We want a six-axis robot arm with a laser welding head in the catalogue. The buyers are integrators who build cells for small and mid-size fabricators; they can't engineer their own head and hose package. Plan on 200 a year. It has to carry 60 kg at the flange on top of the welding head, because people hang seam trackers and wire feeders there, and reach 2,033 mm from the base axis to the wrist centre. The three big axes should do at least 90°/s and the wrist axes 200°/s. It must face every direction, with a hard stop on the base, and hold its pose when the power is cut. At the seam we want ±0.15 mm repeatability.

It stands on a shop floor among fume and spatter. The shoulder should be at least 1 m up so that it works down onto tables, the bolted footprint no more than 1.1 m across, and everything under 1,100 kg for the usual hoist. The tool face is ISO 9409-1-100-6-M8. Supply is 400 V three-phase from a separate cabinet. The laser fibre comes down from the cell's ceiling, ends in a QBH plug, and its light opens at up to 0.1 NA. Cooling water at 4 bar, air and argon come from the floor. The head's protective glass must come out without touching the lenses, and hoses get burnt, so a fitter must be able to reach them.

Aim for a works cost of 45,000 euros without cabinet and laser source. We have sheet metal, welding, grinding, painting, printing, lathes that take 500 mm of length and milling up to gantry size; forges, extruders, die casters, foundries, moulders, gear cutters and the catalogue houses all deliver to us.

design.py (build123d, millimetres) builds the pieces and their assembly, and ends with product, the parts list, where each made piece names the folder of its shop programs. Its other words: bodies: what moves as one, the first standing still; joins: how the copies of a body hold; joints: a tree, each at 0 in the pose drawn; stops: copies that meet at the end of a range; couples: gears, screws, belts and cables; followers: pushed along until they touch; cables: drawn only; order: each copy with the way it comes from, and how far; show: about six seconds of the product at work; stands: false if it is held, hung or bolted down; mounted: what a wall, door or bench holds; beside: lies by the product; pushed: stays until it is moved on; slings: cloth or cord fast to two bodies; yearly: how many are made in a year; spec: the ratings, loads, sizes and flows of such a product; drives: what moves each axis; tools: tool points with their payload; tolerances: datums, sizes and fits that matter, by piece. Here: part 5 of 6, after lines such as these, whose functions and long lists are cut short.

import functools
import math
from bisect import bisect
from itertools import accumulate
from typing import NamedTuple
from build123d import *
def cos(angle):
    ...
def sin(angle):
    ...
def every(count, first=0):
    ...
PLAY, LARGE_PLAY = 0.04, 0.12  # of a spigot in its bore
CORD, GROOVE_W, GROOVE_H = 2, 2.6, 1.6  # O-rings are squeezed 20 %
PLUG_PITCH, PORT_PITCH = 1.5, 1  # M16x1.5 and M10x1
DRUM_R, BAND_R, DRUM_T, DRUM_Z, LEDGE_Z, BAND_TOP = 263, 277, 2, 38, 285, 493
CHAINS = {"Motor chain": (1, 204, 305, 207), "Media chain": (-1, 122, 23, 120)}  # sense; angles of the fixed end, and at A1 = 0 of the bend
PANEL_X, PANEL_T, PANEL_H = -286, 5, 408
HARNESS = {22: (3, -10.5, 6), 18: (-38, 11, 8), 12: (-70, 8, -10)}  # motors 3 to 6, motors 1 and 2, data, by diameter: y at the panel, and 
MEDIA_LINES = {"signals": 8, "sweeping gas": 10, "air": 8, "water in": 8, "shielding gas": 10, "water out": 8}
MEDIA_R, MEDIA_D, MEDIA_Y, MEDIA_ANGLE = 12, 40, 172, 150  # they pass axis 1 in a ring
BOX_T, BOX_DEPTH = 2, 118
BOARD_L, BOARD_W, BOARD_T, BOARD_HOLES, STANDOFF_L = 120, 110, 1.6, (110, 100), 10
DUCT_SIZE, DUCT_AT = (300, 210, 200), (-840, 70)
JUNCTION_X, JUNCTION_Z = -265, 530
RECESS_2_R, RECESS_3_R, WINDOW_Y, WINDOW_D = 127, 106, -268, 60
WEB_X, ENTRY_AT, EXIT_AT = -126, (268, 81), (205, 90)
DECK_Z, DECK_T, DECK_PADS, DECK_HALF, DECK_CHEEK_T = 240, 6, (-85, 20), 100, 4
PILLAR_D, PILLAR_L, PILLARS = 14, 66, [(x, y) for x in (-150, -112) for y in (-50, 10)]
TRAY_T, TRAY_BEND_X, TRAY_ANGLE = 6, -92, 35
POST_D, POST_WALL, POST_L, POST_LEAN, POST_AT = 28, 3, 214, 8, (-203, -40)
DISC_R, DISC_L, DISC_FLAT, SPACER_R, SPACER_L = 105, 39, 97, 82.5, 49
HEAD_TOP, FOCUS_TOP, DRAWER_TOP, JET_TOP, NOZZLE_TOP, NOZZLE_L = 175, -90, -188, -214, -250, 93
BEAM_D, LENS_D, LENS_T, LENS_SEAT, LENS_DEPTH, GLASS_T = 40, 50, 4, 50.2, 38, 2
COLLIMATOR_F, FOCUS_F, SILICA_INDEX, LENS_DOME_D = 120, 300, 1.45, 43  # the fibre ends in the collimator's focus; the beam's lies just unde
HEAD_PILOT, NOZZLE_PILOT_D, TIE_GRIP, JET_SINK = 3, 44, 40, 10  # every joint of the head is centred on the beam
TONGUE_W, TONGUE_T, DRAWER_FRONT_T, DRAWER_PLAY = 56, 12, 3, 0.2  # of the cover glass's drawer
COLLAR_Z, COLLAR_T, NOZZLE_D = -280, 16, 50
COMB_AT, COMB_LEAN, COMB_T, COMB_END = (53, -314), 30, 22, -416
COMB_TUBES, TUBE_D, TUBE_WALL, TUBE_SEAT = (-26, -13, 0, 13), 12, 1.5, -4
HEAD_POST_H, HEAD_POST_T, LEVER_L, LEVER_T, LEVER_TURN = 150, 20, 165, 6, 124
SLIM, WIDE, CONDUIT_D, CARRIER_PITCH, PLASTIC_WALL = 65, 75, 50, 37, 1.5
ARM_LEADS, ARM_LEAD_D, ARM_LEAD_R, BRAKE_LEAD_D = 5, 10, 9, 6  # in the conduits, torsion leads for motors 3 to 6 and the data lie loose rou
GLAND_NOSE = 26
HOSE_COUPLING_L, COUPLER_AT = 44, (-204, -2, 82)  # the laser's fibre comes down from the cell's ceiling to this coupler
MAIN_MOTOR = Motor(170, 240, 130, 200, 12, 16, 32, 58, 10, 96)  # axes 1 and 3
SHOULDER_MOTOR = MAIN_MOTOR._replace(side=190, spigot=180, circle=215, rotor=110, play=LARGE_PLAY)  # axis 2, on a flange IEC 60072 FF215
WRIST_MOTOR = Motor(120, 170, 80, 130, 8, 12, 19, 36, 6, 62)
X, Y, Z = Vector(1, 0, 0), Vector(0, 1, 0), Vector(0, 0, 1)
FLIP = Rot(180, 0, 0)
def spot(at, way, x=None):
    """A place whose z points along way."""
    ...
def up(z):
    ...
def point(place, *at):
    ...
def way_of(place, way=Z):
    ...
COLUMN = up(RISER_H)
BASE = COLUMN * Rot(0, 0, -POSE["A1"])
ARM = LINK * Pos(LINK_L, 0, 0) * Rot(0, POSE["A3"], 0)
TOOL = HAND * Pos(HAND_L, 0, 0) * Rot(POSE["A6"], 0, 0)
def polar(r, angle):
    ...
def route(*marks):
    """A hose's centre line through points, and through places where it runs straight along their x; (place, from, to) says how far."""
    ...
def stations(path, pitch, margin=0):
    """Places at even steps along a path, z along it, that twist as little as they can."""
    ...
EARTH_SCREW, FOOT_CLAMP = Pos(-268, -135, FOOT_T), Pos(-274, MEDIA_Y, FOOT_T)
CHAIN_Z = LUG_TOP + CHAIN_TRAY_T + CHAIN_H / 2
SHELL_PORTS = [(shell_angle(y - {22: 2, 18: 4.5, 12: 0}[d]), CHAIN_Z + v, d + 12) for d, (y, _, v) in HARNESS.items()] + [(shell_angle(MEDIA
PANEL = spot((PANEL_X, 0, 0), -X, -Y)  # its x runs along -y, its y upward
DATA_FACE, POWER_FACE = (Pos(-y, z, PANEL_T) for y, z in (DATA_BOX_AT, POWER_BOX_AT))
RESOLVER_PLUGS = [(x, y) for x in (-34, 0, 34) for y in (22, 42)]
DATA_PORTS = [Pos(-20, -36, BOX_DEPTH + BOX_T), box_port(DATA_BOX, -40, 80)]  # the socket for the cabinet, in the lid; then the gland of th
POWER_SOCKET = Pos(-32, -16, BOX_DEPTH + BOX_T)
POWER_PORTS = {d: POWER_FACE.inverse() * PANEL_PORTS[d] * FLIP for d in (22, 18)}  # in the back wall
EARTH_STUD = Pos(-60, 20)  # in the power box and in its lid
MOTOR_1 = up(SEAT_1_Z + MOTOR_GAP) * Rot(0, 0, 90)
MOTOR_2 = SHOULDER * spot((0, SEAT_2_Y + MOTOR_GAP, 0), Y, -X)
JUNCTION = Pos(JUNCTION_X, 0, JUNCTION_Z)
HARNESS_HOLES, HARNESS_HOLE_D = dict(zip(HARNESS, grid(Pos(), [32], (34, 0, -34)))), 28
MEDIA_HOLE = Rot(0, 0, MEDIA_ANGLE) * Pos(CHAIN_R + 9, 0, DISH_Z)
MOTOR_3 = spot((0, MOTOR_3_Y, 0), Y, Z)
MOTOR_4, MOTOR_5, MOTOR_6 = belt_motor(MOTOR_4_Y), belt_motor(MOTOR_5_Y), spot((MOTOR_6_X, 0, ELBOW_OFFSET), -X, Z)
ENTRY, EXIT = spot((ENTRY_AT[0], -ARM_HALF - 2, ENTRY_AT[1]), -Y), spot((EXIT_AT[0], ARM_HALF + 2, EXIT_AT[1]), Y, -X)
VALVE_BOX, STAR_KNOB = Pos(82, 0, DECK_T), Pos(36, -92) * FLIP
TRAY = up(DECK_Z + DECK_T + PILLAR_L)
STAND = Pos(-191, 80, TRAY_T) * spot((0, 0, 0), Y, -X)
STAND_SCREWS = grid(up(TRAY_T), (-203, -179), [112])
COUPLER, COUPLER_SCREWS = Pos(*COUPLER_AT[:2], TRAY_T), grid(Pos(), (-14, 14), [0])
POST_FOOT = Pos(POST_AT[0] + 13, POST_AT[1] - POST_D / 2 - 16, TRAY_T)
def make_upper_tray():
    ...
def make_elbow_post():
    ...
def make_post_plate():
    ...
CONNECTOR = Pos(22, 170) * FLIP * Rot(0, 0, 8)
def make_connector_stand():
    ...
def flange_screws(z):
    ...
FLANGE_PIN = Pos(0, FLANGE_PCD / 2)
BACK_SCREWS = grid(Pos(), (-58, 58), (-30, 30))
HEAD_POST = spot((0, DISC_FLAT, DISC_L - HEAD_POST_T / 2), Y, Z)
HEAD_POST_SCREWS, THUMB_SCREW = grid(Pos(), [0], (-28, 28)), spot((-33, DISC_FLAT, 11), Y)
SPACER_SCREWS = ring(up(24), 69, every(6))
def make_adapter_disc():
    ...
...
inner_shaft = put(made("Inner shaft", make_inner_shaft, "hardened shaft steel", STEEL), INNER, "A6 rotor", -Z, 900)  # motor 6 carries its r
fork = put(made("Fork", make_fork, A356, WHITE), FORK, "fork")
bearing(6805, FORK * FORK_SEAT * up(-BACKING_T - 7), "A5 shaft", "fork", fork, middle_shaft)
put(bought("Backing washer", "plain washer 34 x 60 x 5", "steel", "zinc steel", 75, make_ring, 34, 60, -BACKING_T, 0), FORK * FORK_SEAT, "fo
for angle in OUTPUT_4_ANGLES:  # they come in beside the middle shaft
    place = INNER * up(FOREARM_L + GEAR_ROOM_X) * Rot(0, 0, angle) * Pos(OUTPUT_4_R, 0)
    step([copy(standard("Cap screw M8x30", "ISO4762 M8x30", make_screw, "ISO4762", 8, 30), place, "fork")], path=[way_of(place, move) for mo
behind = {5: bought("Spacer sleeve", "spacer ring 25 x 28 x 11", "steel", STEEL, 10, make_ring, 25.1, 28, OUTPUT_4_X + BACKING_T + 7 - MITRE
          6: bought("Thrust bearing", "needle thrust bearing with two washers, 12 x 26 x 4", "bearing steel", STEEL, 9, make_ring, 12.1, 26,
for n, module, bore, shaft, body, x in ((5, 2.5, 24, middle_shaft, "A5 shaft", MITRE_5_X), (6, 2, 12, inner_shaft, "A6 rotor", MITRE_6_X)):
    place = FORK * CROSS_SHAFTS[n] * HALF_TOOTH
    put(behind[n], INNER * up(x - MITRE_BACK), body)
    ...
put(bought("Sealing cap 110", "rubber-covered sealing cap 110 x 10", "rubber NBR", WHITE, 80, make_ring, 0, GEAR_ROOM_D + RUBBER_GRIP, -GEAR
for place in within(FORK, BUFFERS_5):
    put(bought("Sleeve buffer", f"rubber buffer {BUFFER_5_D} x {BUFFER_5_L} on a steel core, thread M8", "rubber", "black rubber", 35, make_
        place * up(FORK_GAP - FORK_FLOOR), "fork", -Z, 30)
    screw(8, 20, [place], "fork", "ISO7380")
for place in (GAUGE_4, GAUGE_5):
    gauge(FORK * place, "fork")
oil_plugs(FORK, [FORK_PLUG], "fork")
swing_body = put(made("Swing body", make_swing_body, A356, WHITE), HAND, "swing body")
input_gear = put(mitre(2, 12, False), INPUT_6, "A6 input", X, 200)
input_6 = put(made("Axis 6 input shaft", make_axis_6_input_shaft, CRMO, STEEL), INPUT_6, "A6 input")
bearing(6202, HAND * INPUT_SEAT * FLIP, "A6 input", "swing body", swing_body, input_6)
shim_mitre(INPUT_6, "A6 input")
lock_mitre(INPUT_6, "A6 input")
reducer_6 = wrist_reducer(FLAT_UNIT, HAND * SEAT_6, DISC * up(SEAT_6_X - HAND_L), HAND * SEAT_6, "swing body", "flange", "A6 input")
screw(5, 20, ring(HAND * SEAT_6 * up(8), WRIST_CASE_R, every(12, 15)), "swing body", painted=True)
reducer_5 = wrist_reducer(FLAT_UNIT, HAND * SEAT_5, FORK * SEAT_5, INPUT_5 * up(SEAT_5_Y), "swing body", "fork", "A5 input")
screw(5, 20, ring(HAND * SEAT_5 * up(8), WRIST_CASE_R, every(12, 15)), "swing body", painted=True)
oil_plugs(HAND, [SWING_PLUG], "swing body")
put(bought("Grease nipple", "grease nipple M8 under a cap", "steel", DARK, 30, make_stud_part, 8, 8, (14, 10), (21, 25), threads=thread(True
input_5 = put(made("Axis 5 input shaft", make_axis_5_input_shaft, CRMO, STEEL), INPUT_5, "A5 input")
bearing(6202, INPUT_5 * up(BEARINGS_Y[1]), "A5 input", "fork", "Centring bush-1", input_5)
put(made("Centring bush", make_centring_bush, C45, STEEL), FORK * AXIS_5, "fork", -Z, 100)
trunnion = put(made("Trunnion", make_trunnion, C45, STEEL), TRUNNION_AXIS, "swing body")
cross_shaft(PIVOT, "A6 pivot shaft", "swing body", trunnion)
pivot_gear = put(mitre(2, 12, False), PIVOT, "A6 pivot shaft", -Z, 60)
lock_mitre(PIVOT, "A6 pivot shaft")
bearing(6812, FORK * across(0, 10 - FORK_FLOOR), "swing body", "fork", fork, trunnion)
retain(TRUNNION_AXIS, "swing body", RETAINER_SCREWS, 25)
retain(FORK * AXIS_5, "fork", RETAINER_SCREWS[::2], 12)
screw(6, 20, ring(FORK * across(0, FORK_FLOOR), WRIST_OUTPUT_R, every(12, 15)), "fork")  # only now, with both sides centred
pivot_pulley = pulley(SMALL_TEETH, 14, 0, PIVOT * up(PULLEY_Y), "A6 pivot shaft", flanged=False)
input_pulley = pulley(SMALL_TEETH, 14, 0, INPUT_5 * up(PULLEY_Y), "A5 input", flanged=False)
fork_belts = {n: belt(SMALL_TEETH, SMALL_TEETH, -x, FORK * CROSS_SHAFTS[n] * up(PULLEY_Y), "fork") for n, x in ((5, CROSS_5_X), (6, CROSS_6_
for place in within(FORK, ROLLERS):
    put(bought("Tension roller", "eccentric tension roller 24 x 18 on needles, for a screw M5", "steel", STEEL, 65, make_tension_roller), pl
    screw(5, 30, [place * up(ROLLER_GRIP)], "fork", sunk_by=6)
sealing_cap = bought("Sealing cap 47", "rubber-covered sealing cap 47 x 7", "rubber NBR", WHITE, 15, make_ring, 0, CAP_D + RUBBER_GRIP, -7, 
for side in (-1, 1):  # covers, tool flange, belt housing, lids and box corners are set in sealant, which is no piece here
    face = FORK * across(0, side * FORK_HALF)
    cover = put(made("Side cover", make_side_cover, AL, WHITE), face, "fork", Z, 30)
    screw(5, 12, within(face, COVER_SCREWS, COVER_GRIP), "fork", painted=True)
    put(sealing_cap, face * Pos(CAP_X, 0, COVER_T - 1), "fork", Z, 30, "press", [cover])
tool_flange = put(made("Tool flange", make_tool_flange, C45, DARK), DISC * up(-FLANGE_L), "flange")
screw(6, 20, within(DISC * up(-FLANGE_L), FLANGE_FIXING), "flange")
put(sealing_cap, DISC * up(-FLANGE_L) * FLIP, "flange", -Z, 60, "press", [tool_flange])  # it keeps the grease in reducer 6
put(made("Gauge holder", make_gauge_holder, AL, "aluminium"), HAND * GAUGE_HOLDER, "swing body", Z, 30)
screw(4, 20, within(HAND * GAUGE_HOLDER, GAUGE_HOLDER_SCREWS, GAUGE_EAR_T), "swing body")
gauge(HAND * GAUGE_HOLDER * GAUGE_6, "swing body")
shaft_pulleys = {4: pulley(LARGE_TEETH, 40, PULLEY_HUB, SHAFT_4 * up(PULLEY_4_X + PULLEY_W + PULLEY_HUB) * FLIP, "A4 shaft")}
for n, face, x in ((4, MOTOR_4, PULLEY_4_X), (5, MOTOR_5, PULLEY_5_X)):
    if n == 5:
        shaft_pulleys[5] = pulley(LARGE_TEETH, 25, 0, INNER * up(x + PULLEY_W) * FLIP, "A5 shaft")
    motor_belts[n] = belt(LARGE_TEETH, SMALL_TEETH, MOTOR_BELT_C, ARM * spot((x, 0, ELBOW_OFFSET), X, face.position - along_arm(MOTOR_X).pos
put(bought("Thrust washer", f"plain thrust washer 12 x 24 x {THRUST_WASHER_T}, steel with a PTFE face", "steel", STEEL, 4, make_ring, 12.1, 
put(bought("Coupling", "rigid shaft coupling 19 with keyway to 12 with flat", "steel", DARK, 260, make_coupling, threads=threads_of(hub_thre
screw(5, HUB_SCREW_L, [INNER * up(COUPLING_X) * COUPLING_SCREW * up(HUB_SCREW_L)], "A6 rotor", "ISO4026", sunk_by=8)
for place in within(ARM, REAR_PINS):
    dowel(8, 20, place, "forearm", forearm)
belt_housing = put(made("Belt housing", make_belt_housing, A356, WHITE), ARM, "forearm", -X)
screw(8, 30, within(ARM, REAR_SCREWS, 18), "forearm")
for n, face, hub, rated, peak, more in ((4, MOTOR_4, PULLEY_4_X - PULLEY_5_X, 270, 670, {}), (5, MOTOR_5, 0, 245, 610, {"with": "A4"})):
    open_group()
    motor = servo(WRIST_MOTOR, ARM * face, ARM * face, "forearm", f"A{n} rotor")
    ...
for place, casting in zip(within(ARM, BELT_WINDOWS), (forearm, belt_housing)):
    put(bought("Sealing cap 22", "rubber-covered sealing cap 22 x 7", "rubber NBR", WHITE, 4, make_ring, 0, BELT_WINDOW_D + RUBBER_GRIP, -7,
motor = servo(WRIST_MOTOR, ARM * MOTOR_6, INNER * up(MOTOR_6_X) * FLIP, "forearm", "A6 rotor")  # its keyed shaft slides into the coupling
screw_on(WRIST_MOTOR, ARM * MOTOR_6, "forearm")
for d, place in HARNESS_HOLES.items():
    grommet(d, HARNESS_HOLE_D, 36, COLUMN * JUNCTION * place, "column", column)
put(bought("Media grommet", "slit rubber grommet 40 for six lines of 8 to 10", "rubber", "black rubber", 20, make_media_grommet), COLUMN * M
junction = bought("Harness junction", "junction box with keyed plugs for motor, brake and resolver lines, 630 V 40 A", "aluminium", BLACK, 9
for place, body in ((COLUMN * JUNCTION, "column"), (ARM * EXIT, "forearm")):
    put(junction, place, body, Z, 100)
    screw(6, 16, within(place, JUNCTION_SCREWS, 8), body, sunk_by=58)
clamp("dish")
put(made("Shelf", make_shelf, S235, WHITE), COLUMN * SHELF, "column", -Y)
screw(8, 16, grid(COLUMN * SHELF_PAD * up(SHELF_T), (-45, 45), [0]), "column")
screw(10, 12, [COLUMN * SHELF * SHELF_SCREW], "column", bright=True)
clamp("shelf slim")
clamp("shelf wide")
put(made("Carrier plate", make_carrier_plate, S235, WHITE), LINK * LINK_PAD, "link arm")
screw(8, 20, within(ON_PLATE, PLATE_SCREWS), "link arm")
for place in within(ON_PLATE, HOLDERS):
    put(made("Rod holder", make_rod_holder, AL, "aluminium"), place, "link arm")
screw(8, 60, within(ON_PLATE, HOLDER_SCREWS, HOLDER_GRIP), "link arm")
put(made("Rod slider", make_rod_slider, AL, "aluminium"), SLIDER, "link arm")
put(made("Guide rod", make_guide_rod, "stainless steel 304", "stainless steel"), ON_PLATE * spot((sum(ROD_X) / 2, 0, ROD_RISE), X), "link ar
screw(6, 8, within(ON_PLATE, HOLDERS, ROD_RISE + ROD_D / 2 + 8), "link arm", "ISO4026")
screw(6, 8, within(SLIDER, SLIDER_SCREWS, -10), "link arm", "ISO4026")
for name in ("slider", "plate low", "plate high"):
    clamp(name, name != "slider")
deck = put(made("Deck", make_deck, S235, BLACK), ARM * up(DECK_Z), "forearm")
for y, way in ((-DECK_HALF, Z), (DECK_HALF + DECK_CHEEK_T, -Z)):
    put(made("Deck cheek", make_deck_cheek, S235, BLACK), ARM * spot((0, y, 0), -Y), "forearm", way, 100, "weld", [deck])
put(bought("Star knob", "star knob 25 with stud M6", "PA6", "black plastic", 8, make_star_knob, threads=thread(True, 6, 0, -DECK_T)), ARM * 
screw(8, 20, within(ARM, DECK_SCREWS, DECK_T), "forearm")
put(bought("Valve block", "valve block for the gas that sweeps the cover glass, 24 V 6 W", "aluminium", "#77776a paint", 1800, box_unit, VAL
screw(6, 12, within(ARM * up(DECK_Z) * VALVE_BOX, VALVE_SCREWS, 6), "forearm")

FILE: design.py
put_all(bought("Pillar", f"hexagon standoff M6 x {PILLAR_L}, male and female", "steel", "zinc steel", 72, make_pillar, threads=thread(True, 6, 0, -DECK_T) + thread(False, 6, PILLAR_L, PILLAR_L - 14)),
        [ARM * Pos(x, y, DECK_Z + DECK_T) for x, y in PILLARS], "forearm")
open_group()
upper_tray = put(made("Upper tray", make_upper_tray, S235, BLACK), ARM * TRAY, "forearm")
elbow_post = put(made("Elbow post", make_elbow_post, S235, BLACK), ELBOW_POST, "forearm", join="weld", to=[upper_tray])
put(made("Post plate", make_post_plate, S235, BLACK), ELBOW_POST * up(POST_L), "forearm", join="weld", to=[elbow_post])
clamp("tray")
put(bought("Fibre coupler", "fibre-to-fibre coupler for 0.1 NA, with QBH socket for the cell's fibre and interlock contact, on a foot", "stainless steel", "stainless steel", 220, make_fibre_coupler), ARM * TRAY * COUPLER, "forearm", Y, 200)
screw(6, 12, within(ARM * TRAY * COUPLER, COUPLER_SCREWS, 5), "forearm")
put(bought("Tie bracket", "angle bracket 30 x 27 x 32 for cable ties", "steel", "zinc steel", 26, make_tie_bracket), ARM * TRAY * POST_FOOT, "forearm", Z, 40)
screw(6, 8, [ARM * TRAY * POST_FOOT * up(2)], "forearm", bright=True)
close_group("upper tray", way_of(ARM))
screw(6, 16, [ARM * TRAY * Pos(x, y, TRAY_T) for x, y in PILLARS], "forearm")
open_group()
put(made("Connector stand", make_connector_stand, S235, BLACK), ARM * TRAY * STAND, "forearm")
HOOD = ARM * TRAY * STAND * CONNECTOR
put(bought("Signal connector", "heavy-duty connector with hood, keyed, 16 pins, 24 V 10 A", "aluminium", "grey paint", 380, make_connector), HOOD, "forearm", -X, 200)
screw(6, 12, within(HOOD, CONNECTOR_SCREWS, 6), "forearm", sunk_by=46)
close_group("connector stand", way_of(ARM))
screw(6, 12, within(ARM * TRAY, STAND_SCREWS, TRAY_T), "forearm")
clamp("post")

# ---------------------------------------------------------------- laser head
dowel(8, 20, DISC * FLANGE_PIN, "flange", tool_flange)
put(made("Adapter disc", make_adapter_disc, AL, "aluminium"), DISC, "flange")
screw(8, 30, within(DISC, flange_screws(18)), "flange")
put(made("Head post", make_head_post, AL, "black anodised"), DISC * HEAD_POST * POST_FLAT, "flange", Y)
screw(6, 30, within(DISC * HEAD_POST, HEAD_POST_SCREWS, 18), "flange")
put(bought("Thumb screw", "knurled thumb screw M4 x 8", "steel", DARK, 14, make_stud_part, 4, 8, (8, 8), (14, 20), threads=thread(True, 4, 0, -8)), DISC * THUMB_SCREW, "flange", Z, 30)
put(made("Stay lever", make_stay_lever, S235, BLACK), DISC * HEAD_POST * LEVER_SEAT * Rot(0, 0, LEVER_TURN), "flange")
screw(6, 16, [DISC * HEAD_POST * LEVER_SEAT * up(LEVER_T)], "flange")
clamp("head")
put(made("Spacer drum", make_spacer_drum, AL, "grey steel"), DISC * up(DISC_L), "flange")
screw(8, 40, within(DISC * up(DISC_L), SPACER_SCREWS), "flange")
BEAM, BACK = TOOL * Pos(BEAM_X, 0, 0), DISC * Pos(0, BACK_MIDDLE, DISC_L + SPACER_L)
open_group()
blocks = []
# Both lenses turn their domes to the parallel beam between them
for name, make, finish, foot, top, lens, focus, lying in (("Focus block", make_focus_block, "#2e2f2d anodised", DRAWER_TOP, FOCUS_TOP, "Focusing lens", FOCUS_F, Pos()),
                                                          ("Head body", make_head_body, "#b3ab98 anodised", FOCUS_TOP, HEAD_TOP, "Collimating lens", COLLIMATOR_F, up(LENS_T) * FLIP)):
    blocks.append(put(made(name, make, AL, finish), BEAM * up(foot), "flange"))
    o_ring(LENS_D - 2 * CORD, BEAM * up(top - LENS_DEPTH), "flange")
    put(bought(lens, f"singlet lens 50 mm, plano-convex, f {focus} mm, fused silica", "glass", "clear", 22, make_lens, focus), BEAM * up(top - LENS_DEPTH) * lying, "flange", way_of(lying))
    put(made("Lens tube", make_lens_tube, AL, "black anodised"), BEAM * up(top - LENS_DEPTH + LENS_T), "flange")
    o_ring(LENS_D, BEAM * up(top), "flange")
screw(5, TIE_GRIP + 10, within(BEAM * up(DRAWER_TOP), TIE_SCREWS), "flange", sunk_by=FOCUS_SIZE[2] - TIE_GRIP)
put(bought("Water plug", "flush screw plug M10x1, with thread sealant", "stainless steel", "stainless steel", 4, make_screw, "ISO4026", 10, 8, threads=thread(True, 10, 0, -8, PORT_PITCH)),
    BEAM * up(DRAWER_TOP) * WATER_PLUG * up(-1), "flange", Z, 30)
put(bought("Fibre socket", "fibre receiver QBH, flanged", "stainless steel", "stainless steel", 450, make_fibre_socket), BEAM * up(HEAD_TOP), "flange")
screw(4, 12, within(BEAM, stack_screws(HEAD_TOP + 6)), "flange")
put(made("Back plate", make_back_plate, AL, "aluminium"), BACK, "flange", -Z)
screw(6, 20, within(BACK, HEAD_SCREWS), "flange")
for place in within(BEAM, flipped(beside_drawer((DRAWER_TOP + JET_TOP) / 2, JET_PIN_Y))):
    dowel(4, 40, place, "flange", blocks[0])
put(made("Glass holder", make_glass_holder, AL, "grey steel"), BEAM * up(JET_TOP), "flange", -Z)
put(made("Gas block", make_gas_block, AL, "aluminium"), BEAM * up(NOZZLE_TOP), "flange", -Z)
screw(4, 60, within(BEAM * up(NOZZLE_TOP), JET_SCREWS), "flange", sunk_by=JET_SINK)
put(made("Nozzle", make_nozzle, AL, "#2e2b26 anodised"), BEAM * up(NOZZLE_TOP), "flange", -Z)
screw(4, 16, flipped(within(BEAM, stack_screws(NOZZLE_TOP - 8))), "flange")
open_group()
DRAWER, GLASS = BEAM * up(DRAWER_TOP - TONGUE_T), BEAM * up(DRAWER_TOP - GROOVE_H)
put(made("Glass drawer", make_glass_drawer, AL, "grey steel"), DRAWER, "flange")
put(bought("Cover glass", f"protective window {LENS_D} x {GLASS_T}, fused silica", "glass", "clear", 9, make_ring, 0, LENS_D, -GLASS_T, 0), GLASS, "flange")
put(bought("Glass seal", f"spring-energised PTFE face seal 42 x {LENS_D}, {CORD} high when free and {GROOVE_H} when fitted", "PTFE", "white plastic", 2, make_glass_seal), GLASS, "flange")
close_group("drawer", way_of(BEAM, -Y), 150)
screw(4, 10, within(DRAWER, DRAWER_SCREWS), "flange", "ISO7380")
close_group("head", way_of(DISC))
screw(8, 25, within(BACK * Pos(0, -BACK_MIDDLE), BACK_SCREWS, 8.5), "flange")
screw(6, 12, within(BEAM * up(FOCUS_TOP), BLANKING_SCREWS), "flange")
screw(3, 6, [*within(BEAM * up(FOCUS_TOP), BODY_SCREWS), BEAM * up(DRAWER_TOP) * FOCUS_SCREW], "flange", "ISO7380")
screw(6, 12, [BEAM * up(NOZZLE_TOP) * JET_SCREW], "flange")
SENSOR = BEAM * up(JET_TOP) * SENSOR_PORT
put(bought("Glass monitor", "stray light sensor M10x1, 24 V", "steel", DARK, 20, make_stud_part, 10, 7, (14, 16), threads=thread(True, 10, 0, -7, PORT_PITCH)), SENSOR, "flange", Z, 30)
put(bought("Pilot laser", "pilot laser 24 V 5 mW with holder", "aluminium", "grey steel", 60, make_pointer), BACK * POINTER_SEAT, "flange", Z, 30)
screw(6, 35, [BACK * POINTER_SEAT * up(26)], "flange")
open_group()
COLLAR_PLACE = BEAM * up(COLLAR_Z - COLLAR_T / 2)
nozzle_collar = put(made("Nozzle collar", make_nozzle_collar, AL, "black anodised"), COLLAR_PLACE, "flange")
comb_rod = dowel(8, round(COMB_ROD_X[1] - COMB_ROD_X[0]), TOOL * spot((sum(COMB_ROD_X) / 2, 0, COLLAR_Z), -X), "flange", nozzle_collar)
comb_block, = step([copy(made("Comb block", make_comb_block, AL, "#66675c anodised"), TOOL * COMB, "flange")], way_of(TOOL, -X), 60)

JOINS.append([comb_block, comb_rod, "press"])
for place, t in ((COLLAR_PLACE * COLLAR_LOCK, COLLAR_T), (TOOL * COMB * COMB_LOCK, COMB_T)):  # these keep the comb from turning on its pin
    screw(4, 5, [place * up(9 - t / 2)], "flange", "ISO4026")
for k, make in enumerate((make_comb_tube_1, make_comb_tube_2, make_comb_tube_3, make_comb_tube_4)):
    put(made(f"Comb tube {k + 1}", make, "copper", "copper"), TOOL * COMB * spot((COMB_TUBES[k], TUBE_SEAT - comb_tube_length(k), COMB_T / 2), Y), "flange", -Z, 60, "press", [comb_block])
put(bought("Gas splitter", "four-way gas splitter with feed tubes", "stainless steel", "stainless steel", 90, make_splitter), TOOL * COMB, "flange", Y, 60, "press", [comb_block])
close_group("comb", way_of(TOOL, -Z))
screw(6, 8, [COLLAR_PLACE * COLLAR_SCREW * up(NOZZLE_D / 2 - PLAY + 8 - COLLAR_SIZE[0] / 2)], "flange", "ISO4026")
HOSE_PORTS = within(BEAM * up(FOCUS_TOP), WATER_PORTS) + within(BEAM * up(NOZZLE_TOP), [GAS_PORT, NOZZLE_PORT]) + within(BEAM * up(DRAWER_TOP), FOCUS_PORTS)
for place in HOSE_PORTS:
    put(bought("Hose fitting", "push-in fitting M10x1 with captive seal, 8 mm tube, 10 bar", "brass", "brass", 14, functools.partial(make_stud_part, bore=6), 10, 7, (15, 6), (13, 16), threads=thread(True, 10, 0, -7, PORT_PITCH)), place, "flange", Z, 30)

# ---------------------------------------------------------------- conduits and carriers: each hangs slack between the two links that it is clamped to
gland = bought("Conduit gland", "rubber clamp gland for conduit 50", "rubber", "black rubber", 60, revolved, [(25, -22), (WINDOW_D / 2 - 1, -22), (WINDOW_D / 2 + 0.3, -19), (WINDOW_D / 2 + 0.3, 0), (34, 0), (34, 14), (30, 16), (30, GLAND_NOSE), (25, GLAND_NOSE)])
glands = [put(gland, place, body, Z, 30, "press", [casting]) for place, body, casting in zip(GLANDS, ("link arm", "link arm", "forearm"), (link_arm, link_arm, forearm))]
for name, kind, material, guards, bodies, holders in (("Shoulder conduit", "corrugated", "PA6", (155, 164), ("column", "link arm"), ("dish", glands[0])),
                                                      ("Elbow conduit", "highly flexible corrugated polyurethane", "TPU", (), ("link arm", "forearm"), glands[1:])):
    length = round(CONDUITS[name].length, -1)
    lay(bought(name, f"{kind} conduit hose 50, {length:.0f} long", material, "black plastic", 0.3 * length, make_conduit, name, guards, flexible=True), bodies, holders)
for name, bodies, holders in (("Lower wide carrier", ("column", "link arm"), ("shelf wide", "plate low", "plate high")), ("Upper wide carrier", ("link arm", "forearm"), ("plate high", "post")),
                              ("Lower slim carrier", ("column", "link arm"), ("shelf slim", "slider")), ("Upper slim carrier", ("link arm", "forearm"), ("slider", "tray")),
                              ("Forearm carrier", ("forearm", "flange"), ("post", "head")), ("Floor carrier", ("base",), (duct, "foot"))):
    links = len(carrier_links(name))
    lay(bought(name, f"three-dimensional hose carrier {CARRIERS[name][1]}, {links} links", "PA6", "black plastic", 22 * links, make_carrier, name, flexible=True), bodies, holders)
FLOW_VALVES = [TOOL * spot(at, way, -Y) for at, way in (((105, -112, 156), (-1, 0, -3)), ((8, -122, 42), (-3, 0, -2)))]
FIBRE_GRIP = TOOL * spot((-254, 0, 512), (-2, 0, -5), Y)
for place in FLOW_VALVES:
    put(bought("Flow valve", "in-line throttle valve for 10 mm hose", "PA6", "#1c2448 plastic", 22, make_flow_valve), place, "flange", X)
GAS_LANE = (18, -11)
HOSE_COUPLINGS = [carrier_links("Lower slim carrier")[0] * Pos(*GAS_LANE, -2 * HOSE_COUPLING_L), carrier_links("Upper slim carrier")[-1] * Pos(*GAS_LANE, CLAMP_T / 2 + 3)]
for place, body in zip(HOSE_COUPLINGS, ("column", "forearm")):
    put(bought("Hose coupling", "quick coupling for 10 mm hose", "brass", "nickel", 60, make_hose_coupling), place, body, (Y + Z).normalized() if body == "forearm" else X, 150)
put(bought("Fibre grip", "strain relief grip for a fibre of 13 mm", "PA6", "#e0a818 plastic", 19, make_fibre_grip), FIBRE_GRIP, "flange", -Z)

# ================================================================ cables and hoses: a run is a list of (body, point, heading or None)
CABLES = []
SHEATH, RED, BLUE, YELLOW, PALE = "black rubber", "#c03038 plastic", "#2868c8 plastic", "#d8b830 plastic", "#c8c4b4 plastic"
EARTH = "#9aa62c plastic"


def on(body, frame, *points):
    return [(body, point(frame, *p), None) for p in points]


def leaving(body, place, *rises):
    return [(body, point(place, 0, 0, z), way_of(place)) for z in rises]


def back(run):
    return [(body, at, way and -way) for body, at, way in run[::-1]]


def bent(body, frame, r, *corners):
    """Straight from corner to corner, with bends of radius r."""
    corners = [point(frame, *c) for c in corners]
    ways = [(b - a).normalized() for a, b in zip(corners, corners[1:])]
    run = [(body, corners[0], ways[0])]
    for corner, a, b in zip(corners[1:], ways, ways[1:]):
        half = a.get_angle(b) / 2
        reach = r * sin(half) / cos(half)
        run += [(body, corner - a * reach, a), (body, corner + (b - a).normalized() * (r / cos(half) - r), (a + b).normalized()), (body, corner + b * reach, b)]
    return run + [(body, corners[-1], ways[-1])]


def inside(names, u, v):
    """Along carriers, chains or conduits, off their middle by u and v."""
    run = []
    for name in names:
        places = carrier_links(name) if name in CARRIERS else chain_links(name) if name in CHAINS else stations(CONDUITS[name], 30)
        places = places[:-1] if name in CARRIERS and name != list(names)[-1] else places
        run += [(SPANS[name][-(2 * k >= len(places))], point(place, u, v, 0), way_of(place)) for k, place in enumerate(places)]
    return run


def cable(d, finish, *runs):
    marks = [mark for run in runs for mark in run]
    chords = [(b[1] - a[1]).normalized() for a, b in zip(marks, marks[1:])]
    CABLES.append({"d": d, "finish": finish, "through": [[body, at, way or (a + b).normalized()] for (body, at, way), a, b in zip(marks, chords[:1] + chords, chords + chords[-1:])]})


# ---------------------------------------------------------------- from the floor duct to the base
DATA, POWER, HUB = BASE * PANEL * DATA_FACE, BASE * PANEL * POWER_FACE, COLUMN * JUNCTION
duct_end = lambda u, v: back(leaving("base", Pos(*DUCT_AT) * DUCT_HOLE * Pos(u, v), -60, 0))
cable(12, SHEATH, leaving("base", DATA * DATA_PORTS[0] * DATA_ENTRY, 0), on("base", Pos(), (-474, -136, 264), (-507, -160, 165), (-590, -175, 100), (-705, -140, 62)), duct_end(10, 14))
cable(28, SHEATH, leaving("base", POWER * POWER_SOCKET * PLUG_ENTRY, 24), on("base", Pos(), (-470, 46, 262), (-490, -40, 184), (-516, -140, 122), (-566, -230, 72), (-668, -266, 40), (-762, -206, 33)), duct_end(-10, -12))
cable(7, EARTH, leaving("base", BASE * EARTH_SCREW * spot((-8.5, 0, 4), -X), 0),
      on("base", Pos(), (-350, -118, 347), (-405, -160, 315), (-452, -185, 255), (-497, -205, 150), (-566, -228, 76), (-672, -232, 45), (-772, -150, 52)), duct_end(-14, 12))

# ---------------------------------------------------------------- inside the boxes and round the pedestal
cable(7, SHEATH, back(leaving("base", DATA * DATA_PORTS[0], STANDOFF_L + BOARD_T - BOX_DEPTH - BOX_T, -9)))
cable(4, EARTH, bent("base", POWER * EARTH_STUD, 14, (0, -5, 4), (0, -75, 4), (17, -75, BOX_DEPTH - 10)))
cable(4, EARTH, bent("base", POWER * EARTH_STUD, 14, (0, 5, 4), (0, 70, 4), (0, 70, BOX_DEPTH - 2), (0, 5, BOX_DEPTH - 2)))
for k, (x, y) in enumerate(RESOLVER_PLUGS):
    u, w = DATA_PORTS[1].position.X + 4 * cos(60 * k), DATA_PORTS[1].position.Z + 4 * sin(60 * k)
    cable(4, SHEATH, bent("base", DATA, 14, (u, -66, w), (u, -50, w), (x, y, w - 10), (x, y, STANDOFF_L + BOARD_T)))
for k, (d, trunk, r, angle) in enumerate(((8, 18, 4.5, 225), (8, 18, 4.5, 45), (8, 22, 5.5, 225), (6, 22, 5.5, 135), (6, 22, 5.5, 315), (6, 22, 5.5, 45))):  # each motor's cores, from the socket to their trunk
    start, end = point(POWER_SOCKET, 4, (27, 45, -45, -27, -9, 9)[k], -12), point(POWER_PORTS[trunk] * FLIP, *polar(r, angle), 12)
    cable(d, SHEATH, bent("base", POWER, 27, start, (start.X, start.Y, 74 - 9 * (k % 4 if k < 2 else k - 2)), (end.X, end.Y, 74 - 9 * (k % 4 if k < 2 else k - 2)), end))


def turn_to(body, r, start, end):
    """One bend of radius r between two marks whose lines meet, or nearly so."""
    (_, a, u), (_, b, v) = start, end
    across = u.cross(v)
    first, second = (a + u * ((b - a).cross(v).dot(across) / across.dot(across)), b + v * ((b - a).cross(u).dot(across) / across.dot(across)))
    reach = r * math.tan(math.radians(u.get_angle(v) / 2))
    middle = (first + second) / 2 + (v - u).normalized() * (math.hypot(r, reach) - r)
    return [(body, first - u * reach, u), (body, middle, (second + v * reach - first + u * reach).normalized()), (body, second + v * reach, v)]


for d, (y, u, v) in HARNESS.items():  # through the motor chain, and up through the dish into the junction
    run, rise = inside(["Motor chain"], u, -v), leaving("column", HUB * HARNESS_HOLES[d], -40, 0)
    if d in POWER_PORTS:
        feed = leaving("base", POWER * POWER_PORTS[d], -12, 4)
    else:
        start = point(PANEL * DATA_FACE * DATA_PORTS[1], 0, 0, -12)
        feed = bent("base", BASE, 42, start, (start.X, start.Y, CHAIN_Z + v), (start.X + 50, y, CHAIN_Z + v), (PANEL_X + 10, y, CHAIN_Z + v))
    cable(d, SHEATH, feed, turn_to("base", 3.2 * d, feed[-1], run[0]), run, turn_to("column", {22: 125, 18: 95, 12: 65}[d], run[-1], rise[0])[:2], rise)

# ---------------------------------------------------------------- to the motors
for d, socket, x, y in zip((12, 7), within(MOTOR_1, motor_sockets(MAIN_MOTOR)), (-245, -272), (101, 74)):
    at = socket.position
    cable(d, SHEATH, bent("column", COLUMN, 3.6 * d, (x, 45, JUNCTION_Z + JUNCTION_SIZE[2]), (x, 45, at.Z), (at.X, y, at.Z), at))
for d, socket, x in zip((12, 7), within(MOTOR_2, motor_sockets(SHOULDER_MOTOR)), (-245, -272)):
    at = socket.position
    cable(d, SHEATH, bent("column", COLUMN, 60, (x, JUNCTION_SIZE[1] / 2, 570), (x, 130, 570), (-110, at.Y + 10, 570), (170, at.Y, at.Z), at))


def next_lane(conduit, lane, mouth):
    """A lead keeps its side from a conduit's end to the next mouth, which looks the same way."""
    side = way_of(stations(CONDUITS[conduit], 30)[-1], (*lane, 0))
    return side.dot(way_of(mouth, X)), side.dot(way_of(mouth, Y))


CROSSING = stations(route(through(GLANDS[2] * FLIP, 16, 18), through(ARM * EXIT, -14, 0)), 30)  # through the forearm, under the drive shafts
for d, lane in [(BRAKE_LEAD_D, (0, 0)), *((ARM_LEAD_D, polar(ARM_LEAD_R, angle)) for angle in every(ARM_LEADS))]:  # from junction to junction; they are greased, and slide in the conduits
    elbow_lane = next_lane("Shoulder conduit", lane, stations(CONDUITS["Elbow conduit"], 30)[0])
    exit_lane = next_lane("Elbow conduit", elbow_lane, CROSSING[0])
    cable(d, SHEATH, inside(["Shoulder conduit"], *lane), inside(["Elbow conduit"], *elbow_lane), *(leaving("forearm", place * Pos(*exit_lane), 0) for place in CROSSING[1:]))

for k, d in enumerate((10, 7)):
    plug_3, plug_4, plug_5, plug_6 = (point(face * motor_sockets(motor)[k], 0, 0, 0) for face, motor in ((MOTOR_3, MAIN_MOTOR), (MOTOR_4, WRIST_MOTOR), (MOTOR_5, WRIST_MOTOR), (MOTOR_6, WRIST_MOTOR)))
    x, z, rear = 215 + 25 * k, 105 + 14 * k, EXIT_AT[0] - JUNCTION_SIZE[0] / 2
    for corners in ([(x, 158, z), (x, plug_3.Y + 16, z), (plug_3.X, plug_3.Y, z), plug_3],
                    [(rear, 145, z), (100, 145, z), (-60, plug_4.Y, z), (plug_4.X, plug_4.Y, z), plug_4],
                    [(rear, 145, z + 28), (100, 145, z + 28), (-60, 198, z + 28), (plug_5.X, 198, z + 28), (plug_5.X, 198, plug_5.Z), plug_5],
                    [(rear, 118, z + 25), (100, 118, z + 25), (-100, 122, z + 112), (-230, 122, z + 112), (plug_6.X, plug_6.Y, z + 112), plug_6]):
        lead = 12 if corners[-1] is plug_3 and not k else d
        cable(lead, SHEATH, bent("forearm", ARM, max(3.5 * lead, 33), *corners))

# ---------------------------------------------------------------- media and signals, from the floor through the carriers
WIDE_WAY, SLIM_WAY = ["Lower wide carrier", "Upper wide carrier", "Forearm carrier"], ["Lower slim carrier", "Upper slim carrier"]
VALVE_REAR = ARM * up(DECK_Z) * VALVE_BOX * spot((-VALVE_SIZE[0] / 2, 0, 0), -X, -Y)
VALVE_INLET = ARM * up(DECK_Z) * VALVE_BOX * Pos(-21, 0, VALVE_SIZE[2])
MEDIA_PORT = BASE * spot((-math.sqrt(DRUM_R ** 2 - MEDIA_Y ** 2), MEDIA_Y, SHELL_PORTS[-1][1] - 2), X) * Pos(-1, 0)
ARCH = stations(route(through(COLUMN * MEDIA_HOLE, -4, 50), (-202, 96, 925), (-204, 36, 968), through(spot((-200, -80, 990), (0.1, -1, 0.2)), 0, 10)), 40)


def supply(name):
    """From the floor duct, through the media chain and the dish, and over the junction; each line keeps its place in the ring."""
    angle = 60 * list(MEDIA_LINES).index(name)
    return (inside(["Floor carrier"], *polar(SLIM / 3, angle + 240)) + leaving("base", MEDIA_PORT * Pos(*polar(MEDIA_R, angle)), 0) + inside(["Media chain"], *polar(MEDIA_R, angle))
            + [("column", point(place, *polar(MEDIA_R, angle + MEDIA_ANGLE + 90)), way_of(place)) for place in ARCH])


def line(name, finish, *runs):
    cable(MEDIA_LINES[name], finish, supply(name), *runs)


def wide_way(u, v):
    return on("column", Pos(), (-160 - u, -250 - u / 2, 1050 - v)) + inside(WIDE_WAY, u, v)


def between_links(u, v):
    """Into the forearm carrier, close to its clamp on the post."""
    return on("forearm", carrier_links(WIDE_WAY[2])[3], (2 * u, 2 * v, -20)) + inside(WIDE_WAY[2:], u, v)[4:]


def from_connector(y, u, v):
    return leaving("forearm", HOOD * spot((-CONNECTOR_SIZE[0] / 2, y, 30), -X), 0) + between_links(u, v)


line("signals", YELLOW, on("column", Pos(), (-186, -150, 1050), (-136, -196, 1190), (-92, -272, 1212), (-110, -335, 1146), (-112, -398, 1075), (-66, -444, 1051)), inside(SLIM_WAY, 15, 15),
     back(leaving("forearm", VALVE_REAR * Pos(68, 76), 0)))
coupled, inlet = leaving("forearm", HOSE_COUPLINGS[1], HOSE_COUPLING_L), back(leaving("forearm", VALVE_INLET, 0))
line("sweeping gas", PALE, on("column", Pos(), (-196, -250, 1020), (-170, -400, 1062)), leaving("column", HOSE_COUPLINGS[0], -2), inside(SLIM_WAY, *GAS_LANE), coupled, turn_to("forearm", 32, *coupled, *inlet), inlet)
cable(7, PALE, leaving("forearm", HOOD * spot((0, CONNECTOR_SIZE[1] / 2, 30), Y), 32), on("forearm", ARM, (-140, 40, 345)), back(leaving("forearm", VALVE_REAR * Pos(-10, 64), 0)))  # the signals go on to the connector
cable(8, SHEATH, leaving("forearm", ARM * TRAY * COUPLER * COUPLER_AXIS * FLIP, 18), on("forearm", ARM * TRAY, (-276, -2, 78), (-306, -4, 32), (-256, -12, -14), (-195, -18, -38)),
      back(leaving("forearm", VALVE_REAR * Pos(20, 24), 0, 150)))  # and to the fibre's interlock
line("shielding gas", BLUE, wide_way(22, -10), on("flange", TOOL, (82, -42, 298), (112, -85, 266), (120, -108, 214)), leaving("flange", FLOW_VALVES[0], -24, 24),
     on("flange", TOOL, (68, -118, 86)), leaving("flange", FLOW_VALVES[1], -24, 0))  # the comb lays it over the hot seam
cable(10, SHEATH, leaving("flange", FLOW_VALVES[1], 0, 24), on("flange", TOOL, (-76, -120, -16), (-106, -96, -70), (-96, -52, -122)), back(leaving("flange", TOOL * COMB * SPLITTER, 26, 44)))
line("water in", BLUE, wide_way(24, 5), on("flange", TOOL, (78, -40, 283), (104, -76, 250), (110, -88, 190), (106, -96, 110), (112, -104, 50)), back(leaving("flange", HOSE_PORTS[0], 16)))
cable(8, BLUE, bent("flange", Pos(), 30, *(point(HOSE_PORTS[k], 0, 0, z) for k, z in ((1, 16), (1, 50), (4, 50), (4, 16)))))  # on to the focus block
sweeping_gas = leaving("forearm", VALVE_REAR * Pos(-34, 76), 0) + on("forearm", Pos(), (-138, 30, 2165), (-160, 30, 2260), (-196, 30, 2360), (-196, -8, 2408)) + between_links(-10, -23)
for d, finish, run, drop, port in ((MEDIA_LINES["water out"], RED, supply("water out") + wide_way(9, -23), 0, HOSE_PORTS[5]), (8, SHEATH, sweeping_gas, 10, HOSE_PORTS[2])):
    end = TOOL.inverse() * port * up(64 + drop)
    cable(d, finish, run,
          on("flange", TOOL, (110, 26 + drop, 292 + drop), (172, 34 + drop, 262 + drop), (216 + drop, 0, 214), (212 + drop, -48, 168 - drop), (170, -62, 142 - drop), (110, -60, 130 - drop), (58, -36, 140 - drop),
             (58, 30, 150 - drop), (end.position.X - 8, end.position.Y, 95), end.position + Z * 56), back(leaving("flange", port, 16)))
air_end = leaving("flange", carrier_links(WIDE_WAY[2])[-1] * Pos(12, 22), CLAMP_T / 2)
line("air", YELLOW, wide_way(12, 22), air_end)  # for the nozzle's cross jet
cable(8, PALE, air_end,
      on("flange", TOOL, (88, -20, 232), (82, -30, 165), (82, -40, 112), (86, -84, 66), (94, -84, -30), (133, -68, -91), (199, -60, -130), (220, -60, -179), (201, -64, -233), (162, -76, -276)),
      back(leaving("flange", HOSE_PORTS[3], 16)))
cable(7, SHEATH, from_connector(-36, -24, 0), on("flange", TOOL, (95, 50, 262), (150, 64, 150), (200, 42, 46), (222, 0, -30), (236, -8, -166)), back(leaving("flange", SENSOR, 16)))
cable(5, SHEATH, from_connector(-16, -12, 22), on("flange", TOOL, (72, 30, 250), (52, 72, 170), (52, 92, 60), (52, 96, -10), (50, 74, -70), (42, 34, -120)),
      back(leaving("flange", BACK * POINTER_SEAT * POINTER_AXIS * FLIP, 36)))
# The laser's fibre hangs in a bight of 1610 beside the forearm, bent to R100 at the tightest; the wrist takes its grip 1530 from the coupler at most
FIBRE_BIGHT = ((497, -10, 2021), (462, -46, 1935), (413, -105, 1864), (352, -185, 1823), (289, -279, 1817), (233, -374, 1861), (166, -439, 1939), (83, -444, 2030), (-9, -382, 2090),
               (-73, -279, 2126), (-107, -161, 2158), (-155, -48, 2187))
cable(13, SHEATH, leaving("flange", BEAM, HEAD_TOP + 102, HEAD_TOP + 170), on("flange", TOOL, (150, 0, 446), (128, 0, 537), (65, 0, 599), (-39, 0, 633), (-133, 0, 620), (-208, 0, 585)), leaving("flange", FIBRE_GRIP, -24, 0, 24),
      on("flange", TOOL, (-293, -4, 399)), on("forearm", Pos(), *FIBRE_BIGHT), back(leaving("forearm", ARM * TRAY * COUPLER * COUPLER_AXIS, 28)))

def placed(piece):
    make, *sizes = SHAPES[piece]
    shape = make(*sizes)
    return [place * shape for place in PLACES[piece]]


if __name__ == "__main__":
    assembly = Compound(children=[
        *placed("Floor plate"),  # Floor plate
        *placed("Riser shell"),  # Riser shell
        *placed("Riser top"),  # Riser top
        *placed("Floor anchor"),  # Floor anchor
        *placed("Washer M16"),  # Washer M16
        *placed("Nut M16"),  # Nut M16
        *placed("Dowel pin 16x40"),  # Dowel pin 16x40
        *placed("Diamond pin"),  # Diamond pin
        *placed("Column"),  # Column
        *placed("O-ring 285"),  # O-ring 285
        *placed("Reducer 1 case"),  # Reducer 1 case
        *placed("Reducer 1 carrier"),  # Reducer 1 carrier
        *placed("Reducer 1 pins"),  # Reducer 1 pins
        *placed("Reducer 1 lip seal"),  # Reducer 1 lip seal
        *placed("Reducer 1 main bearing"),  # Reducer 1 main bearing
        *placed("Reducer 1 cycloid disc"),  # Reducer 1 cycloid disc
        *placed("Reducer 1 crank"),  # Reducer 1 crank
        *placed("Reducer 1 planet"),  # Reducer 1 planet
        *placed("Painted cap screw M10x40"),  # Painted cap screw M10x40
        *placed("Dowel pin 12x30"),  # Dowel pin 12x30
        *placed("Stop block"),  # Stop block
        *placed("Cap screw M16x50"),  # Cap screw M16x50
        *placed("Gauge cartridge"),  # Gauge cartridge
        *placed("Chain driver"),  # Chain driver
        *placed("Cap screw M8x16"),  # Cap screw M8x16
        *placed("Base frame"),  # Base frame
        *placed("Chain tray"),  # Chain tray
        *placed("Button screw M4x12"),  # Button screw M4x12
        *placed("O-ring 10"),  # O-ring 10
        *placed("Drain valve"),  # Drain valve
        *placed("Stop ring"),  # Stop ring
        *placed("Ring buffer"),  # Ring buffer
        *placed("Painted cap screw M10x55"),  # Painted cap screw M10x55
        *placed("Painted cap screw M16x60"),  # Painted cap screw M16x60
        *placed("Washer M20"),  # Washer M20
        *placed("Foot bolt M20x60"),  # Foot bolt M20x60
        *placed("O-ring 130"),  # O-ring 130
        *placed("Main motor housing"),  # Main motor housing
        *placed("Main motor rotor"),  # Main motor rotor
        *placed("Main motor stator"),  # Main motor stator
        *placed("Main motor brake"),  # Main motor brake
        *placed("Main motor resolver"),  # Main motor resolver
        *placed("Main motor bearing"),  # Main motor bearing
        *placed("Reducer 1 pinion"),  # Reducer 1 pinion
        *placed("Set screw M6x8"),  # Set screw M6x8
        *placed("Cap screw M12x35"),  # Cap screw M12x35
        *placed("Chain saddle"),  # Chain saddle
        *placed("Cap screw M4x50"),  # Cap screw M4x50
        *placed("Motor chain"),  # Motor chain
        *placed("Media chain"),  # Media chain
        *placed("Drum shell"),  # Drum shell
        *placed("Rear drum shell"),  # Rear drum shell
        *placed("Grommet 28x34"),  # Grommet 28x34
        *placed("Grommet 24x30"),  # Grommet 24x30
        *placed("Grommet 18x24"),  # Grommet 18x24
        *placed("Grommet 54x60"),  # Grommet 54x60
        *placed("Button screw M6x12"),  # Button screw M6x12
        *placed("Seam strap"),  # Seam strap
        *placed("Button screw M4x6"),  # Button screw M4x6
        *placed("Drum ledge"),  # Drum ledge
        *placed("Drum band"),  # Drum band
        *placed("Bright button screw M6x12"),  # Bright button screw M6x12
        *placed("Earth lug"),  # Earth lug
        *placed("Connector panel"),  # Connector panel
        *placed("Bright cap screw M5x6"),  # Bright cap screw M5x6
        *placed("Grommet 12x16"),  # Grommet 12x16
        *placed("Clamp 65"),  # Clamp 65
        *placed("Linch pin 65"),  # Linch pin 65
        *placed("Cap screw M6x16"),  # Cap screw M6x16
        *placed("Data box"),  # Data box
        *placed("Cable gland M25"),  # Cable gland M25
        *placed("Lock nut M25"),  # Lock nut M25
        *placed("Bright cap screw M4x8"),  # Bright cap screw M4x8
        *placed("Nut M4"),  # Nut M4
        *placed("Clinch nut"),  # Clinch nut
        *placed("Box vent"),  # Box vent
        *placed("Lock nut M12"),  # Lock nut M12
        *placed("Cap screw M5x8"),  # Cap screw M5x8
        *placed("Standoff"),  # Standoff
        *placed("Resolver board"),  # Resolver board
        *placed("Cap screw M3x6"),  # Cap screw M3x6
        *placed("Data lid"),  # Data lid
        *placed("Data socket"),  # Data socket
        *placed("Data plug"),  # Data plug
        *placed("Cap screw M4x8"),  # Cap screw M4x8
        *placed("Power box"),  # Power box
        *placed("Cable gland M32"),  # Cable gland M32
        *placed("Lock nut M32"),  # Lock nut M32
        *placed("Earth stud"),  # Earth stud
        *placed("Earth tag"),  # Earth tag
        *placed("Power lid"),  # Power lid
        *placed("Power socket"),  # Power socket
        *placed("Power plug"),  # Power plug
        *placed("Cap screw M4x12"),  # Cap screw M4x12
        *placed("Floor duct"),  # Floor duct
        *placed("Duct linch pin"),  # Duct linch pin
        *placed("Reducer 2 case"),  # Reducer 2 case
        *placed("Reducer 2 carrier"),  # Reducer 2 carrier
        *placed("Reducer 2 pins"),  # Reducer 2 pins
        *placed("Reducer 2 lip seal"),  # Reducer 2 lip seal
        *placed("Reducer 2 main bearing"),  # Reducer 2 main bearing
        *placed("Reducer 2 cycloid disc"),  # Reducer 2 cycloid disc
        *placed("Reducer 2 crank"),  # Reducer 2 crank
        *placed("Reducer 2 planet"),  # Reducer 2 planet
        *placed("O-ring 180"),  # O-ring 180
        *placed("Shoulder motor housing"),  # Shoulder motor housing
        *placed("Shoulder motor rotor"),  # Shoulder motor rotor
        *placed("Shoulder motor stator"),  # Shoulder motor stator
        *placed("Shoulder motor brake"),  # Shoulder motor brake
        *placed("Shoulder motor resolver"),  # Shoulder motor resolver
        *placed("Shoulder motor bearing"),  # Shoulder motor bearing
        *placed("Reducer 2 pinion"),  # Reducer 2 pinion
        *placed("Stop buffer"),  # Stop buffer
        *placed("Oil plug"),  # Oil plug
        *placed("Bright cap screw M10x12"),  # Bright cap screw M10x12
        *placed("Shoulder notch pin"),  # Shoulder notch pin
        *placed("Link arm"),  # Link arm
        *placed("Forearm"),  # Forearm
        *placed("O-ring 237.5"),  # O-ring 237.5
        *placed("Reducer 3 case"),  # Reducer 3 case
        *placed("Reducer 3 carrier"),  # Reducer 3 carrier
        *placed("Reducer 3 pins"),  # Reducer 3 pins
        *placed("Reducer 3 lip seal"),  # Reducer 3 lip seal
        *placed("Reducer 3 main bearing"),  # Reducer 3 main bearing
        *placed("Reducer 3 cycloid disc"),  # Reducer 3 cycloid disc
        *placed("Reducer 3 crank"),  # Reducer 3 crank
        *placed("Reducer 3 planet"),  # Reducer 3 planet
        *placed("Painted cap screw M8x35"),  # Painted cap screw M8x35
        *placed("Reducer 3 pinion"),  # Reducer 3 pinion
        *placed("Elbow notch pin"),  # Elbow notch pin
        *placed("Painted cap screw M8x50"),  # Painted cap screw M8x50
        *placed("Painted cap screw M12x55"),  # Painted cap screw M12x55
        *placed("Bearing 6808 inner ring"),  # Bearing 6808 inner ring
        *placed("Bearing 6808 outer ring"),  # Bearing 6808 outer ring
        *placed("Outer front end"),  # Outer front end
        *placed("Outer rear end"),  # Outer rear end
        *placed("Needle bearing HK2512"),  # Needle bearing HK2512
        *placed("Wrist housing"),  # Wrist housing
        *placed("Input lip seal"),  # Input lip seal
        *placed("Hollow reducer input"),  # Hollow reducer input
        *placed("Hollow reducer output"),  # Hollow reducer output
        *placed("Hollow reducer case"),  # Hollow reducer case
        *placed("Hollow reducer crossed roller bearing"),  # Hollow reducer crossed roller bearing
        *placed("Hollow reducer lip seal"),  # Hollow reducer lip seal
        *placed("Middle front end"),  # Middle front end
        *placed("Middle rear end"),  # Middle rear end
        *placed("Steady bush"),  # Steady bush
        *placed("Needle bearing HK1210"),  # Needle bearing HK1210
        *placed("Inner shaft"),  # Inner shaft
        *placed("Fork"),  # Fork
        *placed("Bearing 6805 inner ring"),  # Bearing 6805 inner ring
        *placed("Bearing 6805 outer ring"),  # Bearing 6805 outer ring
        *placed("Backing washer"),  # Backing washer
        *placed("Cap screw M8x30"),  # Cap screw M8x30
        *placed("Spacer sleeve"),  # Spacer sleeve
        *placed("Mitre gear m2.5 bore 24"),  # Mitre gear m2.5 bore 24
        *placed("Mitre gear m2.5 bore 12 tapped"),  # Mitre gear m2.5 bore 12 tapped
        *placed("Cross shaft"),  # Cross shaft
        *placed("Bearing 6202 inner ring"),  # Bearing 6202 inner ring
        *placed("Bearing 6202 outer ring"),  # Bearing 6202 outer ring
        *placed("Shim ring"),  # Shim ring
        *placed("Set screw M4x8"),  # Set screw M4x8
        *placed("Bearing retainer"),  # Bearing retainer
        *placed("Flanged pulley 30T bore 14"),  # Flanged pulley 30T bore 14
        *placed("Set screw M5x6"),  # Set screw M5x6
        *placed("Thrust bearing"),  # Thrust bearing
        *placed("Mitre gear m2 bore 12"),  # Mitre gear m2 bore 12
        *placed("Mitre gear m2 bore 12 tapped"),  # Mitre gear m2 bore 12 tapped
        *placed("Sealing cap 110"),  # Sealing cap 110
        *placed("Sleeve buffer"),  # Sleeve buffer
        *placed("Button screw M8x20"),  # Button screw M8x20
        *placed("Swing body"),  # Swing body
        *placed("Axis 6 input shaft"),  # Axis 6 input shaft
        *placed("Flat reducer input"),  # Flat reducer input
        *placed("Flat reducer output"),  # Flat reducer output
        *placed("Flat reducer case"),  # Flat reducer case
        *placed("Flat reducer crossed roller bearing"),  # Flat reducer crossed roller bearing
        *placed("Flat reducer lip seal"),  # Flat reducer lip seal
        *placed("Painted cap screw M5x20"),  # Painted cap screw M5x20
        *placed("Grease nipple"),  # Grease nipple
        *placed("Axis 5 input shaft"),  # Axis 5 input shaft
        *placed("Centring bush"),  # Centring bush
        *placed("Trunnion"),  # Trunnion
        *placed("Bearing 6812 inner ring"),  # Bearing 6812 inner ring
        *placed("Bearing 6812 outer ring"),  # Bearing 6812 outer ring
        *placed("Button screw M4x25"),  # Button screw M4x25
        *placed("Cap screw M6x20"),  # Cap screw M6x20
        *placed("Plain pulley 30T bore 14"),  # Plain pulley 30T bore 14
        *placed("Toothed belt 640"),  # Toothed belt 640
        *placed("Toothed belt 520"),  # Toothed belt 520
        *placed("Tension roller"),  # Tension roller
        *placed("Cap screw M5x30"),  # Cap screw M5x30
        *placed("Side cover"),  # Side cover
        *placed("Painted cap screw M5x12"),  # Painted cap screw M5x12
        *placed("Sealing cap 47"),  # Sealing cap 47
        *placed("Tool flange"),  # Tool flange
        *placed("Gauge holder"),  # Gauge holder
        *placed("Cap screw M4x20"),  # Cap screw M4x20
        *placed("Flanged pulley 40T bore 40"),  # Flanged pulley 40T bore 40
        *placed("Toothed belt 500"),  # Toothed belt 500
        *placed("Flanged pulley 40T bore 25"),  # Flanged pulley 40T bore 25
        *placed("Thrust washer"),  # Thrust washer
        *placed("Coupling"),  # Coupling
        *placed("Dowel pin 8x20"),  # Dowel pin 8x20
        *placed("Belt housing"),  # Belt housing
        *placed("Wrist motor housing"),  # Wrist motor housing
        *placed("Wrist motor rotor"),  # Wrist motor rotor
        *placed("Wrist motor stator"),  # Wrist motor stator
        *placed("Wrist motor brake"),  # Wrist motor brake
        *placed("Wrist motor resolver"),  # Wrist motor resolver
        *placed("Wrist motor bearing"),  # Wrist motor bearing
        *placed("Plain pulley 30T bore 19 long hub"),  # Plain pulley 30T bore 19 long hub
        *placed("Motor washer"),  # Motor washer
        *placed("Cap screw M6x25"),  # Cap screw M6x25
        *placed("Plain pulley 30T bore 19"),  # Plain pulley 30T bore 19
        *placed("Sealing cap 22"),  # Sealing cap 22
        *placed("Cap screw M8x25"),  # Cap screw M8x25
        *placed("Grommet 22x28"),  # Grommet 22x28
        *placed("Grommet 18x28"),  # Grommet 18x28
        *placed("Grommet 12x28"),  # Grommet 12x28
        *placed("Media grommet"),  # Media grommet
        *placed("Harness junction"),  # Harness junction
        *placed("Clamp 50"),  # Clamp 50
        *placed("Shelf"),  # Shelf
        *placed("Clamp 75"),  # Clamp 75
        *placed("Linch pin 75"),  # Linch pin 75
        *placed("Carrier plate"),  # Carrier plate
        *placed("Cap screw M8x20"),  # Cap screw M8x20
        *placed("Rod holder"),  # Rod holder
        *placed("Cap screw M8x60"),  # Cap screw M8x60
        *placed("Rod slider"),  # Rod slider
        *placed("Guide rod"),  # Guide rod
        *placed("Deck"),  # Deck
        *placed("Deck cheek"),  # Deck cheek
        *placed("Star knob"),  # Star knob
        *placed("Valve block"),  # Valve block
        *placed("Cap screw M6x12"),  # Cap screw M6x12
        *placed("Pillar"),  # Pillar
        *placed("Upper tray"),  # Upper tray
        *placed("Elbow post"),  # Elbow post
        *placed("Post plate"),  # Post plate
        *placed("Fibre coupler"),  # Fibre coupler
        *placed("Tie bracket"),  # Tie bracket
        *placed("Bright cap screw M6x8"),  # Bright cap screw M6x8
        *placed("Connector stand"),  # Connector stand
        *placed("Signal connector"),  # Signal connector
        *placed("Adapter disc"),  # Adapter disc

        *placed("Head post"),  # Head post
        *placed("Cap screw M6x30"),  # Cap screw M6x30
        *placed("Thumb screw"),  # Thumb screw
        *placed("Stay lever"),  # Stay lever
        *placed("Spacer drum"),  # Spacer drum
        *placed("Cap screw M8x40"),  # Cap screw M8x40
        *placed("Focus block"),  # Focus block
        *placed("O-ring 46"),  # O-ring 46
        *placed("Focusing lens"),  # Focusing lens
        *placed("Lens tube"),  # Lens tube
        *placed("O-ring 50"),  # O-ring 50
        *placed("Head body"),  # Head body
        *placed("Collimating lens"),  # Collimating lens
        *placed("Cap screw M5x50"),  # Cap screw M5x50
        *placed("Water plug"),  # Water plug
        *placed("Fibre socket"),  # Fibre socket
        *placed("Back plate"),  # Back plate
        *placed("Dowel pin 4x40"),  # Dowel pin 4x40
        *placed("Glass holder"),  # Glass holder
        *placed("Gas block"),  # Gas block
        *placed("Cap screw M4x60"),  # Cap screw M4x60
        *placed("Nozzle"),  # Nozzle
        *placed("Cap screw M4x16"),  # Cap screw M4x16
        *placed("Glass drawer"),  # Glass drawer
        *placed("Cover glass"),  # Cover glass
        *placed("Glass seal"),  # Glass seal
        *placed("Button screw M4x10"),  # Button screw M4x10
        *placed("Button screw M3x6"),  # Button screw M3x6
        *placed("Glass monitor"),  # Glass monitor
        *placed("Pilot laser"),  # Pilot laser
        *placed("Cap screw M6x35"),  # Cap screw M6x35
        *placed("Nozzle collar"),  # Nozzle collar
        *placed("Dowel pin 8x55"),  # Dowel pin 8x55
        *placed("Comb block"),  # Comb block
        *placed("Set screw M4x5"),  # Set screw M4x5
        *placed("Comb tube 1"),  # Comb tube 1
